Pilots who film close to people and scenery need a small four-rotor drone with guarded propellers. They fit their own motors, radio and video gear, so they want a 3-inch cinewhoop drone frame kit, sold without motors, propellers or electronics. It flies outdoors and gets knocked. The guards must give and spring back, and a bent motor support or torn guard must be replaceable on its own with hand tools.

The maker is a small sheet-cutting and moulding workshop. It stocks no carbon laminate, and its printer cannot run flexible plastics. It plans 300 kits a year.

| Need | Target or limit |
|---|---|
| Motor spacing | 145 mm on the diagonal |
| Overall size | 200 long, 220 wide, 40 mm high |
| Kit mass | 110 g |
| Load on top | 0.23 kg battery and action camera, 12 mm strap; 30.5 mm square M3 pattern |
| Thrust | 4 N per motor; motor face lifts 0.5 mm at most |
| Knock | 50 N upward at a motor support's outer end, no lasting bend |
| Propeller | 76.2 mm, turning 15 mm above the motor face; tip gap 1.5 mm at most |
| Motors | M2 screws on 9 or 12 mm circles |
| Single board | 30.5 mm square M3 pattern, up to 40 x 40 mm, 9 mm high with fixings |
| Two-board stack | 20 mm square M2 pattern, boards 34 x 31 mm |
| Video unit | 44 x 37.8 x 14.4 mm, fitted with its leads on |
| Camera | 21.1 mm wide, two M2 screws a side, 6 mm apart; tilts 0 to 30° up |
| Antenna | SMA bulkhead socket, 1/4-36 |
| Cost of made parts | $80 a kit, tooling spread over three years |

The designer's answer:

## What has to fit between four propellers

The frame has no drive of its own. It places four motor axes and fits the buyer's boards, video unit and camera between the guards. Three loads matter:

- **Thrust:** 4 N up at each motor.
- **Top load:** 0.23 kg, or 2.3 N at rest.
- **Knock:** 50 N up at the end of one motor support. This one sizes the supports.

A 76.2 mm propeller with a guard round it takes about 85 mm. On a 145 mm diagonal, the spacing decides how much body fits between.

| Choice | Option | Result |
|---|---|---|
| Motor spacing | Square, 102.5 mm each way | 20.5 mm between the guards' 82 mm base beads; a 31 mm board does not fit |
| | **90 mm fore and aft, 113.7 mm across** | 31.7 mm between beads; 5 mm between front and rear lips |
| Video unit | In line with the boards | unit and single board are both wider than the 31.7 mm between the beads; the wider middle has room for only one |
| | **Over the single board** | 35.3 mm high in all |
| Motor supports | One four-ended plate | one bent end scraps the whole plate |
| | Four separate arms | each puts 4 x 45.8 = 183 N·mm into the body plates at full thrust |
| | **Two pieces, each crossing the body** | left and right moments cancel inside the piece |
| Guards | Rigid, printed | hold the tip gap well, but do not give |
| | **Soft, moulded** | spring back; need a mould |

## A body built up to 28 mm

Two plates, 156 mm long and 2 mm thick, stand 28 mm apart on eight standoffs. The middle bay sets that height: 3 mm of arm, 7.7 mm of clear space, a 1.2 mm floor, 14.1 mm for the squeezed video unit and a 2 mm soft cap. The single board has 10.7 mm between bottom plate and floor.

The two-board stack goes in the tail, clear of the video cage. Its pattern is centred 53 mm behind the middle. A 34 mm board then clears the cage's stretched sleeves by about 0.3 mm and the antenna mount's by 0.8 mm. It needs 5 mm spacers, because its front edge overlaps the 3 mm metal arm.

The top plate narrows to 31.6 mm at the middle for the strap. The strap runs beneath it, through a 17 mm gap between two separate caps.

## Arms that take the knock

The weakest section is at the standoff screw, where about 11 mm of width less a 3.2 mm hole leaves 7.8 mm. At 3 mm thick its section modulus is 7.8 x 3² / 6 = 11.7 mm³. The arm's end is 90 mm away.

| Material, 3 mm | Strength taken | Load at the end |
|---|---|---|
| Phenolic laminate | 150 MPa | 20 N |
| Aluminium 6061-T6 | 275 MPa | 36 N |
| **Aluminium 7075-T6** | 500 MPa | 65 N |

At 2.5 mm, 7075 would hold only 45 N, so the arm is 3 mm thick. Under 4 N the pad lifts about 0.11 mm from the arm's bending and 0.07 mm from the part between the standoffs, roughly 0.2 mm together. Phenolic is about nine times less stiff and would miss the 0.5 mm limit.

The arms keep their cross bending to themselves. The motors sit 13 mm beyond the posts, so each arm still puts 2 x 4 x 13 = 104 N·mm into the body, which phenolic plates can take. In aluminium the plates' 22 g would double and the kit would pass 140 g.

## Ducts that give

Each duct has a 78.4 mm throat and flares to an 85 mm lip. The narrowest throat leaves 1.1 mm round the propeller; at 15 mm height the gap is about 1.3 mm. The lip clears the top plate's edge by about 0.7 mm.

Three 2 x 8 mm thread-forming screws come up through the arm, one at the tip and two in lugs under the inboard foot. Nothing in the duct is handed, so one mould makes all four.

## Holding the camera, video unit and antenna

Two side plates stand 21.2 mm apart, with a pivot hole and a 35° arc slot for the camera. Tabs locate them and the nose screws clamp them, so they need no screws of their own.

The video unit sits in a soft cage 0.3 mm smaller than itself each way. Its end walls are open to the rim over 32 mm, so leads stay on. Cage and caps grip the middle standoffs with 4.7 mm bores on 5 mm posts. The antenna mount grips the tail pair the same way.

Whole caps would lie right under the top plate's 30.5 mm pattern and leave no room for nuts or heads. Each cap therefore has two 6.5 mm holes there, for 5.7 mm button heads. The 14.1 + 2 - 14.4 = 1.7 mm above the video unit just takes their 1.65 mm height.

## Pieces and how they are made

The cost aim limits moulds, since 900 kits in three years must pay for each. Only the three shaped soft pieces get one. The flat caps are cut from sheet, and the antenna hole is drilled in a jig to save a slide.

| Piece | No. | Material | Process | What it asks of the shape |
|---|---|---|---|---|
| Top, bottom plates | 1 each | phenolic laminate, 2 mm | drilled, routed | inside corners of 0.9 mm radius or more |
| Side plate | 2 | phenolic laminate, 2 mm | drilled, routed | corner reliefs at the tabs |
| Arm | 2 | aluminium 7075-T6, 3 mm | drilled, routed, tumbled, anodised | flat; front and rear alike |
| Duct | 4 | TPU | injection moulded | 0.6° draft, cored foot |
| Video base | 1 | TPU | injection moulded | leaning windows, no slides |
| Antenna mount | 1 | TPU | injection moulded, drilled | lip soft enough to strip off the core |
| Video cap | 2 | silicone, 2 mm | laser cut | flat |

Bought parts are four 28 mm and four 25 mm knurled M3 standoffs, twelve M3 x 6 and four M3 x 10 button screws, and twelve duct screws. The short standoffs stand on the arms.

## Wires, building and repair

Motor leads run beside the arms, under the duct rims and in below the video floor. Leads along the body pass between the cage's sleeves, about 14.6 mm apart.

1. Lay both arms on the bottom plate, stand the standoffs and screw them from below.
2. Press on the video base and caps.
3. Stand the side plates in their slots and press on the antenna mount.
4. Bolt any mount to the top plate's 30.5 mm pattern, with M3 button heads beneath. Then fit the top plate and its eight screws, with thread lock kept off the TPU.
5. Screw on the ducts.

A duct comes off with three screws. To change an arm, remove its ducts, motors and two M3 screws, then slide it out sideways, turning the front one past the side plates. A badly bent arm needs the top plate and video base off first. A tail stack blocks the rear arm and must come out first.

## Check against the brief

| Target | Verdict |
|---|---|
| 145 mm diagonal | met: √(90² + 113.7²) = 145 mm |
| 200 x 220 x 40 mm | met: 180.4 x 198.7 x 35.3 mm |
| 110 g | missed: about 120 g (plates 22, arms 29, TPU and silicone 48, standoffs 8, screws 13) |
| 0.23 kg on top, 12 mm strap | met: 2.3 x 64 / 4 = 37 N·mm at rest gives about 4 MPa at the top plate's waist; at full thrust the body sees at most 8 x 45 = 360 N·mm, about 40 MPa if that plate took it alone, against phenolic's 150 MPa; the strap has a 17 mm gap |
| 30.5 mm pattern on top | met with M3 button heads beneath: 1.65 mm high, in 1.7 mm above the video unit |
| Lift under thrust, 0.5 mm | not fully shown: the arm gives about 0.2 mm, measured from the middle posts; the phenolic plates' own bending has to be worked out and added |
| 50 N knock | to be tested: the arm holds to about 65 N, but the plates and screws in the path are unproven |
| Tip gap 1.5 mm | met at rest: about 1.3 mm |
| Guards give and spring back | missed: a light side push can bring the wall to the propeller; springing back is still to be tested |
| Motor circles 9 and 12 mm | met by slots |
| Single board, 9 mm high | met: 10.7 mm, in a bay for boards up to 45 x 41 mm |
| Two-board stack | met, with about 0.3 mm at the tightest places |
| Video unit, leads on | met: soft cage of 43.7 x 37.5 x 14.1 mm, with 32 mm openings for the leads |
| Camera, 0 to 30° | met: 21.2 mm bay, 0 to 35° |
| SMA socket | met: 6.5 mm hole |
| Separate repair | met: three screws free a duct; two more free an arm once its ducts and motors are off |
| $80 a kit | not costed; one duct mould, like arms, cut caps and the drilled antenna hole serve it, but the made parts and the three moulds' share over 900 kits must be priced |

Two things must change:

- A light side push on a soft duct can bring its wall to the propeller, and this drone flies close to people. Each duct needs a stiffer but still springy hoop at propeller height, to be worked out and then tested with the propeller turning, by pushing on it with a rod from behind a screen.
- Carbon arms would weigh about 17 g and close the mass gap, but the maker has no carbon. They must be bought ready cut: 120 - 29 + 17 = 108 g, which leaves 2 g for the hoops; their lift under thrust, their strength in the knock and their price have to be worked out.

Two more points stay open:
- Phenolic plates will crack in a hard crash sooner than carbon. If they fail the 50 N knock, they must be bought in carbon too, and the 3 g or so that this adds must be saved elsewhere.
- The arms' first vibration mode is estimated at 120 to 175 Hz and needs testing with motors fitted. Carbon arms need a new estimate first; if the motors excite the mode in flight, the arms must be made stiffer.
A two-board stack on the 30.5 mm pattern fits only with the video base left off.

The model that follows still has the old ducts and arms. Please sell no kit until both are changed, the stiffer ducts and the new arms have passed their tests, the lift under thrust and the 50 N knock among them, and the kit is costed.

design.py (build123d, millimetres) builds the pieces and their assembly, and ends with product, the parts list, where each made piece names the folder of its shop programs. Its other words: joins: how the copies of a body hold; order: each copy with the way it comes from, and how far; carries: the load of its use; yearly: how many are made in a year; spec: the ratings, loads, sizes and flows of such a product; tools: tool points with their payload.

FILE: design.py
"""3-inch cinewhoop frame kit, 145 wheelbase, as it is sold: without motors, propellers or electronics.

The nose points to -x, the left side to -y. The frame stands on the heads of its bottom screws.
"""
import math

from build123d import *


# ---- Screws
M3 = 3
M3_PITCH = 0.5
M3_CLEAR = 3.2
M2_CLEAR = 2.2
BUTTON_HEAD_D = 5.7  # ISO 7380 M3
BUTTON_HEAD_H = 1.65
STANDOFF_SCREW_L = 6
ARM_SCREW_L = 10
DUCT_SCREW_D = 2  # thread-forming
DUCT_SCREW_L = 8

# ---- Stock and heights
PLATE_T = 2
ARM_T = 3
INSIDE_H = 28
BOTTOM_Z = BUTTON_HEAD_H
DECK_Z = BOTTOM_Z + PLATE_T
PAD_Z = DECK_Z + ARM_T
TOP_Z = DECK_Z + INSIDE_H
CUT_R = 0.9  # smallest inside corner of a routed piece
LEAD_IN = 0.3  # on tabs, sleeves and pilot holes
LEAD_IN_ANGLE = 60
DRAFT = 0.6  # on the moulded TPU pieces
DRAFT_SLOPE = math.tan(math.radians(DRAFT))

# ---- Layout
WHEELBASE = 145
MOTOR_X = 45
MOTOR_Y = math.sqrt((WHEELBASE / 2) ** 2 - MOTOR_X ** 2)
ARM_SWEEP = 17.5
END_X = 74.5
NOSE_POST = (-END_X, 10)
MID_POST = (32, 11)
TAIL_POST = (END_X, 7)

# ---- Board bays. A two-board stack stands in the tail, where the whole inside height is free: boards of up to 34 x 31, on 5 mm spacers that lift them clear of the rear arm.
# The middle bay, under the video unit, takes one board of up to 45 x 41, 10 high with its spacers and nuts: a four-in-one speed controller or an all-in-one.
STACK_SMALL = 20  # 20 x 20 stack pattern, M2
STACK_SMALL_X = 53
STACK_LARGE = 30.5  # 30.5 x 30.5 board pattern, M3

# ---- Camera side plates
CAMERA_BAY = 21.2  # for the digital video unit's own camera, 21.1 wide, with two M2 screws a side
CAMERA_PIVOT = (-64, 11.5)  # x, and height over the bottom plate
CAMERA_HOLE_PITCH = 6
CAMERA_TILT = 35  # the upper screw runs back in an arc slot, and clamps the tilt
SIDE_FRONT_X = -71.5
SIDE_REAR_X = -51
SIDE_CORNER_R = 1
SIDE_NIP = 0.04  # at each shoulder: the nose screws clamp the side plates between top and bottom plate
TAB_X = -65.5
TAB_L = 4.8  # its four corners wedge in the slot's round ends
SLOT_L = 6.2
SLOT_W = 2.1
SLOT_Y = (CAMERA_BAY + PLATE_T) / 2

# ---- Top and bottom plates: corners (x, y, radius) of the right half, from nose to tail
EAR = 3.5
PLATE_END = END_X + EAR
NOSE_Y = NOSE_POST[1] + EAR
BULGE_Y = 14.7
SHOULDER_Y = 18.5
WAIST_Y = 15.8  # the battery strap runs here
NOSE_SIDE = [(-PLATE_END, NOSE_Y, 3), (TAB_X - 5, NOSE_Y, 2), (TAB_X - 3, BULGE_Y, 3), (TAB_X + 3, BULGE_Y, 3), (TAB_X + 5, NOSE_Y, 2), (-36, NOSE_Y, 45)]
SHOULDER = [(8, WAIST_Y, 2), (10.8, SHOULDER_Y, 3), (24, SHOULDER_Y, 3)]
TAIL_SIDE = [(33.5, 14.5, 30), (PLATE_END, 10.2, 3.2)]
STACK_BULGE = [(58, 12.1, 3), (60.5, 13, 3), (63.5, 13, 3), (66.5, 11.3, 3)]  # in the bottom plate, round the stack's rear holes
TOP_NOSE = [(-69.5, 4, 4), (-PLATE_END, 7.5, 2)]
TOP_TAIL = [(PLATE_END, 3.8, 3), (65, 2.3, 2.4)]
BOTTOM_NOSE = [(-76.5, 6, 1), (-PLATE_END, 7.5, 1.5)]
BOTTOM_TAIL = [(PLATE_END, 5.5, 1.8), (75.5, 2.5, 4)]
NOSE_WINDOW = [(-65.3, 1.7, 1.5), (-50.3, 1.7, 1.2), (-54.3, 8.7, 1.2), (-65.3, 4.8, 1.5)]
CAMERA_WINDOW = [(-45.3, 1.7, 1.2), (-38.6, 1.7, 1.2), (-32.8, 5.3, CUT_R), (-37, 9, 1.2), (-49.6, 9, 1.2)]
TAIL_WINDOW = [(36.3, 2.3, CUT_R), (49.5, 2.3, 8), (59.4, 3.8, CUT_R), (59.4, 5.9, CUT_R), (40.2, 7.2, 1.2)]
CROSS_END_WINDOW = [(4.6, 0, 1.6), (20.8, -10.4, CUT_R), (20.8, 10.4, CUT_R)]
CROSS_SIDE_WINDOW = [(0, 2.5, 3), (14.8, 11.5, CUT_R), (-14.8, 11.5, CUT_R)]
BELLY_WINDOW = (24, 16, 4)  # length, width, radius; air for the speed controller
FORE_WINDOW = [(-56, 6, 2.5), (-39, 6, 2.5)]  # behind the camera, for the receiver's tie

# ---- Arm: one piece runs across the frame and carries a left and a right motor; x runs outward from a motor's axis
ARM_INNER_W = 8
ARM_OUTER_W = 6.5
PAD_D = 16
PAD_BLEND_IN = 3
PAD_BLEND_OUT = 6
PAD_BORE = 4.8
MOTOR_CIRCLES = (9, 12)  # M2 bolt circles of 13xx and 14xx motors
MOTOR_SLOT_W = 2.1
MOTOR_SLOT_ANGLE = 45
DUCT_TIP_SCREW = (40, 0)
DUCT_FOOT_SCREW = (-37, 7.5)
TIP_EDGE = 2.7  # round the tip screw
TIP_TAPER_L = 6
TIP_CORNER_R = 2.5
TIP_TAPER_R = 20
LUG_EDGE = 2.7  # round the foot screws
LUG_CORNER_R = 2.3
LUG_FRONT = [(-33.1, ARM_INNER_W / 2, 2.5), (-34.5, DUCT_FOOT_SCREW[1] + LUG_EDGE, LUG_CORNER_R)]
LUG_NECK = (5.5, 2)  # half width and radius behind the lugs
BRIDGE = [(25, 11, 8), (28, 4, 8), (28, 0, 0), (36.5, 0, 0), (36.5, 12, 6)]  # where it crosses the body, in the frame's x and y

# ---- Duct
THROAT_D = 78.4  # a 76.2 propeller and 1.1 round its tips
LIP_D = 85
DUCT_H = 25.6
DUCT_WALL = 1.1
LIP_WALL = 1.1
LIP_LAND = 0.6
FLARE_Z = 14
BEAD_D = 82
BEAD_H = 2.2
BEAD_CHAMFER = 0.4
BOSS_D = 5
BOSS_H = 6.6
BOSS_DOME_R = 2.2
BOSS_BLEND = 0.8
FOOT_R = 35.2
FOOT_H = 6.2
FOOT_FACE_W = 19
FOOT_END_SLOPE = 35
FOOT_BLEND = 2
FOOT_CORE = (2.4, 8.4, 5)  # a pocket from below, between the pilot holes, keeps the walls even
PILOT_D = 1.6
PILOT_DEPTH = 5.6

# ---- Standoffs, bought
STANDOFF_D = 5
LONG_STANDOFF_L = INSIDE_H
SHORT_STANDOFF_L = INSIDE_H - ARM_T  # stands on an arm
STANDOFF_CHAMFER = 0.3
THREAD_DEPTH = 8
KNURL_COUNT = 12  # diamonds round the standoff
KNURL_DIAMOND = (1.9, 1, 0.15)  # length, width, depth
KNURL_ROW = 1.2

# ---- Closed TPU sleeves, which stretch over the standoffs' knurl
SLEEVE_D = 7.2
GRIP_BORE = STANDOFF_D - 0.3

# ---- Antenna mount: x from the tail standoffs, z from the underside of the top plate
MOUNT_H = 12
MOUNT_TOP_L = 14
MOUNT_TOP_W = 14
MOUNT_W = 2 * TAIL_POST[1] + SLEEVE_D
MOUNT_SLOPE = 21
MOUNT_WALL = 2
MOUNT_KNEE_Z = -11.4
MOUNT_LIP = [(15.5, -17.8), (14, -17.4), (15, -14.8)]
MOUNT_ARCH = [(9, -11.8), (3, -MOUNT_H)]  # from the lip forward to the sleeves
MOUNT_CHAMFER = 0.8
MOUNT_INSIDE_R = 0.8
SMA_D = 6.5  # SMA bulkhead socket, 1/4-36
SMA_DOWN = 5.4
SMA_FACE = Plane(Vector(MOUNT_TOP_L, 0, 0) + Vector(0, 0, -SMA_DOWN).rotate(Axis.Y, -MOUNT_SLOPE), x_dir=(0, 1, 0), z_dir=Vector(1, 0, 0).rotate(Axis.Y, -MOUNT_SLOPE))

# ---- Video unit base and its two caps
VIDEO_UNIT = (44, 37.8, 14.4)  # a full-size digital video unit
UNIT_SQUEEZE = 0.3  # the soft cage is this much smaller than the unit each way
ROOM_L, ROOM_W, ROOM_H = (size - UNIT_SQUEEZE for size in VIDEO_UNIT)
CAP_T = 2
CAP_NIP = 0.2  # the base's rim presses the caps against the top plate
CAP_EDGE = [(8.5, 17, 1), (12, 20.6, 2), (20.8, 20.6, 2), (29, 16, 20), (37, 14, 2.5)]
CAP_HEAD_HOLE_D = BUTTON_HEAD_D + 0.8  # room for button heads under the top plate's 30.5 x 30.5 pattern
CAP_Z = SHORT_STANDOFF_L - CAP_T  # over the arms, like all heights of the base
BASE_H = CAP_Z + CAP_NIP
FLOOR_Z = CAP_Z - ROOM_H
FLOOR_T = 1.2
FLOOR_VENT = (26, 18)  # air for the unit
BASE_WALL = 1.6
BASE_CORNER_R = 2
RAIL_H = 2.8
RAIL_L = 24
RAIL_BOW = 0.6  # the upper rails press on the unit's sides
RIM_LEAD_IN = (0.8, 1.4)  # width and depth, inside the rim and the rails
SIDE_WINDOW_L = 26
SHUT_OFF = 3  # the side windows lean in by this angle and run down past the floor's edge, so that the mould needs no slides
BASE_WINDOW_R = 2
LEAD_NOTCH_W = 32  # in each end wall, open to the rim, for the camera lead and the antenna plugs
KERB_H = 2  # what is left of the end walls
BASE_WEB_W = 3

UP = (Align.CENTER, Align.CENTER, Align.MIN)
DOWN = (Align.CENTER, Align.CENTER, Align.MAX)
OVER = (180, 0, 0)
UNDERSIDE = Plane.XY.rotated(OVER)


def flipped(points, sx=1, sy=-1):
    return [(sx * x, sy * y, *rest) for x, y, *rest in points]


def whole(half):
    """A right half and its mirror image, as one run of corners."""
    return half + flipped(half)[::-1]


def pair(point):
    return whole([point])


def four(point):
    return pair(point) + flipped(pair(point), sx=-1, sy=1)


def rounded(corners):
    """A face through corners (x, y, radius)."""
    with BuildSketch(mode=Mode.PRIVATE) as sketch:
        Polygon(*[corner[:2] for corner in corners], align=None)
        for x, y, radius in corners:
            if radius:
                fillet(sketch.vertices().sort_by_distance((x, y, 0))[0], radius)
    face = sketch.face()
    return face if face.normal_at().Z > 0 else -face


def on_circle(vertices, radius):
    return [v for v in vertices if abs(math.hypot(v.X, v.Y) - radius) < 1e-4 and abs(v.Y) > 1e-4]


def on_arm(x, y, *rest):
    """A point of the frame's rear right quarter, in that motor's coordinates."""
    spot = Vector(x - MOTOR_X, y - MOTOR_Y).rotate(Axis.Z, ARM_SWEEP - 90)
    return (spot.X, spot.Y, *rest)


def motor_place(sx, sy, z=PAD_Z):
    """The middle of a motor pad, with x along the arm."""
    return Location((sx * MOTOR_X, sy * MOTOR_Y, z), (0, 0, sy * (90 - sx * ARM_SWEEP)))


END_POSTS = pair(NOSE_POST) + pair(TAIL_POST)
MID_POSTS = four(MID_POST)
DUCT_SCREWS = [DUCT_TIP_SCREW, *pair(DUCT_FOOT_SCREW)]
FLANK = NOSE_SIDE + flipped(SHOULDER, sx=-1, sy=1)[::-1] + SHOULDER + TAIL_SIDE


def make_top_plate():
    with BuildPart() as plate:
        with BuildSketch():
            add(rounded(whole(TOP_NOSE + FLANK + TOP_TAIL)))
            for window in (NOSE_WINDOW, CAMERA_WINDOW, CROSS_SIDE_WINDOW, TAIL_WINDOW):
                add([rounded(window), rounded(flipped(window))], mode=Mode.SUBTRACT)
            add([rounded(CROSS_END_WINDOW), rounded(flipped(CROSS_END_WINDOW, sx=-1))], mode=Mode.SUBTRACT)
            with Locations(*pair((TAB_X, SLOT_Y))):
                SlotOverall(SLOT_L, SLOT_W, mode=Mode.SUBTRACT)
        extrude(amount=PLATE_T)
        with Locations(*END_POSTS, *MID_POSTS):
            Hole(M3_CLEAR / 2)
        with GridLocations(STACK_LARGE, STACK_LARGE, 2, 2):
            Hole(M3_CLEAR / 2)
    return plate.part


def make_bottom_plate():
    with BuildPart() as plate:
        with BuildSketch():
            add(rounded(whole(BOTTOM_NOSE + FLANK[:-1] + STACK_BULGE + FLANK[-1:] + BOTTOM_TAIL)))
            add([rounded(TAIL_WINDOW), rounded(flipped(TAIL_WINDOW))], mode=Mode.SUBTRACT)  # air for the stack
            RectangleRounded(*BELLY_WINDOW, mode=Mode.SUBTRACT)
            add(rounded(whole(FORE_WINDOW)), mode=Mode.SUBTRACT)
            with Locations(*pair((TAB_X, SLOT_Y))):
                SlotOverall(SLOT_L, SLOT_W, mode=Mode.SUBTRACT)
        extrude(amount=PLATE_T)
        with Locations(*END_POSTS, *MID_POSTS):
            Hole(M3_CLEAR / 2)
        with GridLocations(STACK_LARGE, STACK_LARGE, 2, 2):
            Hole(M3_CLEAR / 2)
        with Locations((STACK_SMALL_X, 0)), GridLocations(STACK_SMALL, STACK_SMALL, 2, 2):
            Hole(M2_CLEAR / 2)
    return plate.part


def make_side_plate():
    """Lies flat; y is the height over the bottom plate."""
    height = INSIDE_H + 2 * SIDE_NIP
    with BuildPart() as plate:
        with BuildSketch():
            with Locations(((SIDE_FRONT_X + SIDE_REAR_X) / 2, INSIDE_H / 2)):
                RectangleRounded(SIDE_REAR_X - SIDE_FRONT_X, height, SIDE_CORNER_R)
            with Locations((TAB_X, INSIDE_H / 2)):
                RectangleRounded(TAB_L, INSIDE_H + 2 * PLATE_T, LEAD_IN)
                with GridLocations(TAB_L + 2 * CUT_R, height, 2, 2):
                    Circle(CUT_R, mode=Mode.SUBTRACT)  # reliefs let the shoulders seat
            with BuildLine(mode=Mode.PRIVATE) as swing:
                CenterArc(CAMERA_PIVOT, CAMERA_HOLE_PITCH, 90 - CAMERA_TILT, CAMERA_TILT)
            SlotArc(swing.edge(), M2_CLEAR, mode=Mode.SUBTRACT)
        extrude(amount=PLATE_T)
        with Locations(CAMERA_PIVOT):
            Hole(M2_CLEAR / 2)
    return plate.part


def make_arm():
    """The rear pair of arms, in the frame's x and y. The front pair is the same, turned round."""
    inner, outer = ARM_INNER_W / 2, ARM_OUTER_W / 2
    lug_x, lug_y = DUCT_FOOT_SCREW
    tip_x = DUCT_TIP_SCREW[0] + TIP_EDGE
    lug = [*LUG_FRONT, (lug_x - LUG_EDGE, lug_y + LUG_EDGE, LUG_CORNER_R), (lug_x - LUG_EDGE, *LUG_NECK)]
    with BuildPart() as arm:
        with BuildSketch(motor_place(1, 1, 0)) as outline:
            add(rounded([(0, inner, 0), *lug, *[on_arm(*corner) for corner in BRIDGE], *flipped(lug)[::-1], (0, -inner, 0)]))
            add(rounded(whole([(0, outer, 0), (tip_x - TIP_TAPER_L, outer, TIP_TAPER_R), (tip_x, TIP_EDGE, TIP_CORNER_R)])))
            Circle(PAD_D / 2)
            fillet([v for v in on_circle(outline.vertices(), PAD_D / 2) if v.X < 0], PAD_BLEND_IN)
            fillet([v for v in on_circle(outline.vertices(), PAD_D / 2) if v.X > 0], PAD_BLEND_OUT)
            with PolarLocations(sum(MOTOR_CIRCLES) / 4, 4, start_angle=MOTOR_SLOT_ANGLE):
                SlotCenterToCenter((MOTOR_CIRCLES[1] - MOTOR_CIRCLES[0]) / 2, MOTOR_SLOT_W, mode=Mode.SUBTRACT)
        extrude(amount=ARM_T)
        with Locations(motor_place(1, 1, 0)):
            Hole(PAD_BORE / 2)
            with Locations(*DUCT_SCREWS):
                Hole(M2_CLEAR / 2)
        with Locations(MID_POST):
            Hole(M3_CLEAR / 2)
        mirror(about=Plane.XZ)
    return arm.part


def make_duct():
    """Stands on z = 0, with the boss toward +x and the foot toward -x."""
    bore, lip, bead = THROAT_D / 2, LIP_D / 2, BEAD_D / 2
    skin, waist = bore + DUCT_WALL, bore + FLARE_Z * DRAFT_SLOPE
    face_x, face_y = -math.sqrt(FOOT_R ** 2 - (FOOT_FACE_W / 2) ** 2), FOOT_FACE_W / 2
    slope = math.tan(math.radians(90 - FOOT_END_SLOPE))
    core_w, core_l, core_h = FOOT_CORE
    with BuildPart() as duct:
        with BuildSketch(Plane.XZ):
            with BuildLine():
                Polyline((waist, FLARE_Z), (bore + FOOT_H * DRAFT_SLOPE, FOOT_H), (0, FOOT_H), (0, 0), (skin, 0), (skin, FLARE_Z))
                TangentArc((skin, FLARE_Z), (lip, DUCT_H - LIP_LAND), tangent=(0, 1))
                Polyline((lip, DUCT_H - LIP_LAND), (lip, DUCT_H), (lip - LIP_WALL, DUCT_H))
                TangentArc((waist, FLARE_Z), (lip - LIP_WALL, DUCT_H), tangent=(DRAFT_SLOPE, 1))
            make_face()
        revolve(axis=Axis.Z)
        with BuildSketch(mode=Mode.PRIVATE) as foot:
            Polygon(*whole([(face_x + 1, face_y - 1 / slope), (-skin, face_y + (skin + face_x) / slope)]), align=None)
            Circle(FOOT_R, mode=Mode.SUBTRACT)
        with BuildSketch() as throat:
            Circle(bore)
            add(foot.sketch, mode=Mode.SUBTRACT)
            fillet([v for v in on_circle(throat.vertices(), bore) + on_circle(throat.vertices(), FOOT_R) if v.X < 0], FOOT_BLEND)
        extrude(amount=FOOT_H, taper=-DRAFT, mode=Mode.SUBTRACT)
        with BuildPart(mode=Mode.PRIVATE) as boss:
            Cone(BOSS_D / 2, BOSS_D / 2 - BOSS_H * DRAFT_SLOPE, BOSS_H, align=UP)
            fillet(boss.edges().sort_by(Axis.Z)[-1], BOSS_DOME_R)
        with Locations(DUCT_TIP_SCREW):
            add(boss.part)
        fillet([e for e in duct.edges().filter_by(GeomType.BSPLINE) if e.center().X > bore + DUCT_WALL / 2], BOSS_BLEND)
        with BuildSketch(Plane.XZ):
            Polygon((skin, 0), (bead, 0), (bead, BEAD_H - BEAD_CHAMFER), (bead - BEAD_CHAMFER, BEAD_H), (skin, BEAD_H), align=None)
        revolve(axis=Axis.Z)
        with BuildSketch():
            with Locations((-(FOOT_R + skin) / 2, 0)):
                SlotOverall(core_l, core_w, rotation=90)
        extrude(amount=core_h, taper=DRAFT, mode=Mode.SUBTRACT)
        with Locations(UNDERSIDE), Locations(*DUCT_SCREWS):
            CounterSinkHole(PILOT_D / 2, PILOT_D / 2 + LEAD_IN, PILOT_DEPTH, 90)
    return duct.part


def make_antenna_mount(drilled=True):
    """Hangs under the top plate, on two sleeves that grip the tail standoffs. The SMA hole is drilled after moulding."""
    knee_x = MOUNT_TOP_L - MOUNT_KNEE_Z * math.tan(math.radians(MOUNT_SLOPE))
    foot_z, (throat_x, throat_z) = MOUNT_LIP[0][1], MOUNT_LIP[-1]
    with BuildPart() as mount:
        with BuildSketch(Plane.XZ):
            with BuildLine():
                Polyline(MOUNT_ARCH[-1], (0, -MOUNT_H), (0, 0), (MOUNT_TOP_L, 0), (knee_x, MOUNT_KNEE_Z), *MOUNT_LIP)
                ThreePointArc(MOUNT_LIP[-1], *MOUNT_ARCH)
            make_face()
        extrude(amount=MOUNT_W / 2, both=True)
        with BuildSketch(Plane.YZ):
            half = [(MOUNT_W / 2, foot_z), (MOUNT_W / 2, MOUNT_KNEE_Z), (MOUNT_TOP_W / 2, 0)]
            Polygon(*half, *flipped(half, sx=-1, sy=1)[::-1], align=None)
        extrude(amount=knee_x, mode=Mode.INTERSECT)
        chamfer([e for e in mount.edges() if e.center().X > MOUNT_TOP_L and abs(e.center().Z - MOUNT_KNEE_Z / 2) < 1e-4], MOUNT_CHAMFER)
        for z, reach, width in ((0, MOUNT_TOP_L - MOUNT_WALL, MOUNT_TOP_W), (MOUNT_KNEE_Z, knee_x - MOUNT_WALL, MOUNT_W), (throat_z, throat_x, MOUNT_W)):
            with BuildSketch(Plane.XY.offset(z)):
                RectangleRounded(2 * reach, width - 2 * MOUNT_WALL, MOUNT_INSIDE_R)
        loft(ruled=True, mode=Mode.SUBTRACT)
        with Locations(*pair((0, TAIL_POST[1]))):
            Cylinder(SLEEVE_D / 2, MOUNT_H, align=DOWN)
            with Locations(UNDERSIDE.offset(MOUNT_H)):
                CounterSinkHole(GRIP_BORE / 2, GRIP_BORE / 2 + LEAD_IN, MOUNT_H, LEAD_IN_ANGLE)
        if drilled:
            with Locations(SMA_FACE):
                Hole(SMA_D / 2, 2 * MOUNT_WALL)
    return mount.part


def cage_outline(grow):
    """The video unit's room in plan, with its bowed rails, grown all round."""
    bow_r = (RAIL_L ** 2 / 4 + RAIL_BOW ** 2) / (2 * RAIL_BOW)
    with BuildSketch(mode=Mode.PRIVATE) as outline:
        RectangleRounded(ROOM_L + 2 * grow, ROOM_W + 2 * grow, BASE_CORNER_R - BASE_WALL + grow)
        with Locations(*pair((0, ROOM_W / 2 - RAIL_BOW + bow_r))):
            Circle(bow_r - grow, mode=Mode.SUBTRACT)
    return outline.face()


def side_windows():
    """What is cut from the cage's sides, below the upper rails."""
    half, top = SIDE_WINDOW_L / 2, BASE_H - RAIL_H
    corners = [(half, 0, BASE_WINDOW_R), (half + top * math.tan(math.radians(SHUT_OFF)), -top, 0)]
    with BuildPart(mode=Mode.PRIVATE) as windows:
        with BuildSketch(Plane((0, RAIL_BOW - ROOM_W / 2, top), x_dir=(1, 0, 0), z_dir=Vector(0, -1, 0).rotate(Axis.X, SHUT_OFF))):
            add(rounded(corners + flipped(corners, sx=-1, sy=1)[::-1]))
        extrude(amount=2 * BASE_WALL)
        mirror(about=Plane.XZ)
    return windows.part


def make_video_base():
    """A cage on four sleeves, which stand on the arms. Below its floor it is open on all sides, for a board and the leads.
    The video unit goes in from above with its leads on, and the caps press it on the floor."""
    under, kerb_z, end = FLOOR_Z - FLOOR_T, FLOOR_Z + KERB_H, ROOM_L / 2 + BASE_WALL
    lead_w, lead_h = RIM_LEAD_IN
    post_x, post_y = MID_POST
    with BuildPart() as base:
        extrude(Pos(0, 0, under) * cage_outline(BASE_WALL), amount=BASE_H - under, taper=DRAFT)
        extrude(Pos(0, 0, FLOOR_Z) * cage_outline(0), amount=BASE_H - FLOOR_Z, taper=-DRAFT, mode=Mode.SUBTRACT)
        loft([Pos(0, 0, BASE_H - lead_h) * cage_outline(0), Pos(0, 0, BASE_H) * cage_outline(lead_w)], ruled=True, mode=Mode.SUBTRACT)
        with BuildSketch():
            RectangleRounded(*FLOOR_VENT, BASE_WINDOW_R)
        extrude(amount=FLOOR_Z, mode=Mode.SUBTRACT)
        add(side_windows(), mode=Mode.SUBTRACT)
        with BuildSketch(Plane.YZ):
            add(rounded([(way * (LEAD_NOTCH_W / 2 + (z - kerb_z) * DRAFT_SLOPE), z, radius)
                         for way, z, radius in ((-1, kerb_z, 1), (1, kerb_z, 1), (1, BASE_H, 0), (-1, BASE_H, 0))]))
        extrude(amount=end, both=True, mode=Mode.SUBTRACT)
        with BuildPart(mode=Mode.PRIVATE) as leg:
            with BuildSketch(Plane.XZ.offset(-post_y)):
                Polygon((end - BASE_WALL / 2, kerb_z), (end - BASE_WALL / 2, under), (post_x - SLEEVE_D / 2, 0), (post_x, 0), (post_x, kerb_z), align=None)
            extrude(amount=BASE_WEB_W / 2, both=True)
            with Locations(MID_POST):
                Cylinder(SLEEVE_D / 2, kerb_z, align=UP)
            mirror(about=Plane.XZ)
            mirror(about=Plane.YZ)
        add(leg.part)
        with Locations(UNDERSIDE), Locations(*MID_POSTS):
            CounterSinkHole(GRIP_BORE / 2, GRIP_BORE / 2 + LEAD_IN, kerb_z, LEAD_IN_ANGLE)
    return base.part


def make_video_cap():
    with BuildPart() as cap:
        with BuildSketch():
            add(rounded(whole(CAP_EDGE)))
        extrude(amount=CAP_T)
        with Locations(*pair(MID_POST)):
            Hole(GRIP_BORE / 2)
        with Locations(*pair((STACK_LARGE / 2, STACK_LARGE / 2))):
            Hole(CAP_HEAD_HOLE_D / 2)
    return cap.part


def standoff(length):
    """Round, with a diamond knurl and an M3 thread in each end."""
    diamond_l, diamond_w, diamond_depth = KNURL_DIAMOND
    rows = int((length - 2 * STANDOFF_CHAMFER - diamond_l) / KNURL_ROW)
    with BuildPart() as post:
        Cylinder(STANDOFF_D / 2, length, align=UP)
        chamfer(post.edges().filter_by(GeomType.CIRCLE), STANDOFF_CHAMFER)
        with Locations(Plane.XY.offset(length), UNDERSIDE):
            Cylinder(M3 / 2, THREAD_DEPTH, align=DOWN, mode=Mode.SUBTRACT)
        with BuildSketch(Plane.YZ.offset(STANDOFF_D / 2 - diamond_depth), mode=Mode.PRIVATE) as diamond:
            Polygon((diamond_w / 2, 0), (0, diamond_l / 2), (-diamond_w / 2, 0), (0, -diamond_l / 2), align=None)
        tooth = extrude(diamond.sketch, amount=2 * diamond_depth, mode=Mode.PRIVATE)
        with Locations(*[Location((0, 0, length / 2 + (row - (rows - 1) / 2) * KNURL_ROW), (0, 0, (row % 2 + 0.5) * 180 / KNURL_COUNT)) for row in range(rows)]):
            with PolarLocations(0, KNURL_COUNT):
                add(tooth, mode=Mode.SUBTRACT)
    return post.part


def make_long_standoff():
    return standoff(LONG_STANDOFF_L)


def make_short_standoff():
    return standoff(SHORT_STANDOFF_L)


def make_button_screw(length):
    """ISO 7380 M3."""
    crown_r, rim_h, tip, key, socket = 1.2, 0.3, 0.35, 2, 1.05
    with BuildPart() as screw:
        with BuildSketch(Plane.XZ):
            with BuildLine():
                Polyline((crown_r, BUTTON_HEAD_H), (0, BUTTON_HEAD_H), (0, -length), (M3 / 2 - tip, -length), (M3 / 2, tip - length), (M3 / 2, 0),
                         (BUTTON_HEAD_D / 2, 0), (BUTTON_HEAD_D / 2, rim_h))
                RadiusArc((BUTTON_HEAD_D / 2, rim_h), (crown_r, BUTTON_HEAD_H), -M3)
            make_face()
        revolve(axis=Axis.Z)
        with BuildSketch(Plane.XY.offset(BUTTON_HEAD_H)):
            RegularPolygon(key / 2, 6, major_radius=False)
        extrude(amount=-socket, mode=Mode.SUBTRACT)
    return screw.part


def make_duct_screw():
    """Pan head thread-forming screw, cross recess."""
    head_d, head_h, point = 3.8, 1.66, 1.6
    with BuildPart() as screw:
        Cylinder(head_d / 2, head_h, align=UP)
        fillet(screw.edges().sort_by(Axis.Z)[-1], head_h / 2)
        Cylinder(DUCT_SCREW_D / 2, DUCT_SCREW_L - point, align=DOWN)
        with Locations((0, 0, -DUCT_SCREW_L)):
            Cone(0.2, DUCT_SCREW_D / 2, point, align=UP)
        with BuildSketch(Plane.XY.offset(head_h)):
            Rectangle(2, 0.5)
            Rectangle(0.5, 2)
        extrude(amount=-1, mode=Mode.SUBTRACT)
    return screw.part


QUARTERS = [(1, 1), (1, -1), (-1, 1), (-1, -1)]  # rear right, rear left, front right, front left


if __name__ == "__main__":
    arm, duct, side_plate, video_cap = make_arm(), make_duct(), make_side_plate(), make_video_cap()
    long_standoff, short_standoff = make_long_standoff(), make_short_standoff()
    standoff_screw, arm_screw, duct_screw = make_button_screw(STANDOFF_SCREW_L), make_button_screw(ARM_SCREW_L), make_duct_screw()
    assembly = Compound(children=[
        Location((0, 0, BOTTOM_Z)) * make_bottom_plate(),  # Bottom plate-1
        *[Location((0, 0, DECK_Z), (0, 0, turn)) * arm for turn in (0, 180)],  # Arm
        *[Location((*p, PAD_Z)) * short_standoff for p in MID_POSTS],  # Short standoff
        *[Location((*p, BOTTOM_Z), OVER) * arm_screw for p in MID_POSTS],  # Arm screw, thread lock
        *[Location((*p, DECK_Z)) * long_standoff for p in END_POSTS],  # Long standoff
        *[Location((*p, BOTTOM_Z), OVER) * standoff_screw for p in END_POSTS],  # Standoff screw, thread lock
        Location((0, 0, PAD_Z)) * make_video_base(),  # Video base-1
        *[Location((0, 0, PAD_Z + CAP_Z), (0, 0, turn)) * video_cap for turn in (0, 180)],  # Video cap
        *[Location((0, y + PLATE_T / 2, DECK_Z), (90, 0, 0)) * side_plate for y in (SLOT_Y, -SLOT_Y)],  # Side plate
        Location((END_X, 0, TOP_Z)) * make_antenna_mount(),  # Antenna mount-1
        Location((0, 0, TOP_Z)) * make_top_plate(),  # Top plate-1
        *[Location((*p, TOP_Z + PLATE_T)) * standoff_screw for p in END_POSTS + MID_POSTS],  # Standoff screw, thread lock
        *[motor_place(*q) * duct for q in QUARTERS],  # Duct
        *[motor_place(*q) * Location((*p, -ARM_T), OVER) * duct_screw for q in QUARTERS for p in DUCT_SCREWS],  # Duct screw
    ])


def copies(piece, last, first=1):
    return [f"{piece}-{n}" for n in range(first, last + 1)]


def bought_standoff(length, grams):
    return {"bought": f"round knurled standoff M3 x {length}, female-female, outside {STANDOFF_D}, black anodised aluminium", "material": "aluminium 6061-T6",
            "finish": "#2b2c33 anodised", "grams": grams,
            "threads": [{"male": False, "d": M3, "pitch": M3_PITCH, "from": [0, 0, z], "to": [0, 0, z + way * THREAD_DEPTH]} for z, way in ((0, 1), (length, -1))]}


# The shop stocks no 3K twill carbon laminate. The arms need its stiffness and strength; the body's plates are braced by the standoffs, and need its low weight.
ARM_METAL = "aluminium 7075-T6"
LAMINATE = "phenolic laminate"
ELASTOMER = "TPU"  # 95A; moulded, since the printer takes no TPU
SOFT_SHEET = "silicone"
CARBON, CARBON_ANODISED, GREY, BLACK = "#484952 plastic", "#484952 anodised", "#a6abc7 plastic", "#303139 plastic"
ABOVE, BELOW = [0, 0, 1], [0, 0, -1]
PAYLOAD_KG = 0.23  # a 4S 850 mAh battery and an action camera on the top plate
THRUST_N = 4  # a 1404 motor with a 3-inch propeller on each pad

# The kit has no moving joint, drive, supply or cable: the buyer's motors turn about the four pads' axes.
product = {
    "name": "3-inch cinewhoop drone frame kit",
    "yearly": 300,
    "pieces": {
        "Top plate": {"folder": "top_plate", "material": LAMINATE, "finish": CARBON},
        "Bottom plate": {"folder": "bottom_plate", "material": LAMINATE, "finish": CARBON},
        "Side plate": {"folder": "side_plate", "material": LAMINATE, "finish": CARBON},
        "Arm": {"folder": "arm", "material": ARM_METAL, "finish": CARBON_ANODISED},
        "Duct": {"folder": "duct", "material": ELASTOMER, "finish": GREY},
        "Antenna mount": {"folder": "antenna_mount", "material": ELASTOMER, "finish": BLACK},
        "Video base": {"folder": "video_base", "material": ELASTOMER, "finish": BLACK},
        "Video cap": {"folder": "video_cap", "material": SOFT_SHEET, "finish": GREY},
        "Long standoff": bought_standoff(LONG_STANDOFF_L, 1.1),
        "Short standoff": bought_standoff(SHORT_STANDOFF_L, 0.95),
        "Standoff screw, thread lock": {"bought": f"ISO7380 M3x{STANDOFF_SCREW_L}", "finish": "blackened steel"},
        "Arm screw, thread lock": {"bought": f"ISO7380 M3x{ARM_SCREW_L}", "finish": "blackened steel"},
        "Duct screw": {"bought": f"TAPPING {DUCT_SCREW_D}x{DUCT_SCREW_L}"},
    },
    "joins": [
        *[["Antenna mount-1", post, "press"] for post in copies("Long standoff", 4, first=3)],
        *[["Video base-1", post, "press"] for post in copies("Short standoff", 4)],
        *[[f"Video cap-{1 if x > 0 else 2}", post, "press"] for post, (x, y) in zip(copies("Short standoff", 4), MID_POSTS)],
    ],
    "order": [
        {"put": ["Bottom plate-1"]},
        {"put": copies("Arm", 2), "from": ABOVE, "travel": 15},
        {"put": copies("Short standoff", 4), "from": ABOVE, "travel": 15},
        {"put": copies("Long standoff", 4), "from": ABOVE, "travel": 15},
        {"put": copies("Arm screw, thread lock", 4), "from": BELOW, "travel": 14},
        {"put": copies("Standoff screw, thread lock", 4), "from": BELOW, "travel": 10},
        {"put": ["Video base-1"], "from": ABOVE, "travel": 30},
        {"put": copies("Video cap", 2), "from": ABOVE, "travel": 10},
        {"put": copies("Side plate", 2), "from": ABOVE, "travel": 35},
        {"put": ["Antenna mount-1"], "from": ABOVE, "travel": 20},
        {"put": ["Top plate-1"], "from": ABOVE, "travel": 15},
        {"put": copies("Standoff screw, thread lock", 12, first=5), "from": ABOVE, "travel": 10},
        {"put": copies("Duct", 4), "from": ABOVE, "travel": 35},
        {"put": copies("Duct screw", 12), "from": BELOW, "travel": 12},
    ],
    "tools": [{"on": "Top plate-1", "at": [0, 0, TOP_Z + PLATE_T], "payload_kg": PAYLOAD_KG}],
    "carries": [{"on": ["Top plate-1"], "newtons": round(PAYLOAD_KG * 9.81, 1)}],
    "spec": {
        "grams": 110,
        "use": "drone, outdoor",
        "mates": [["Bottom plate-1", f"holes {STACK_LARGE}"], ["Bottom plate-1", f"holes {STACK_SMALL}"], ["Top plate-1", f"holes {STACK_LARGE}"]],
        "loads": [{"on": f"Arm-{1 if sx > 0 else 2}", "newtons": THRUST_N, "way": ABOVE, "at": [sx * MOTOR_X, sy * MOTOR_Y, PAD_Z]} for sx, sy in QUARTERS],
    },
}
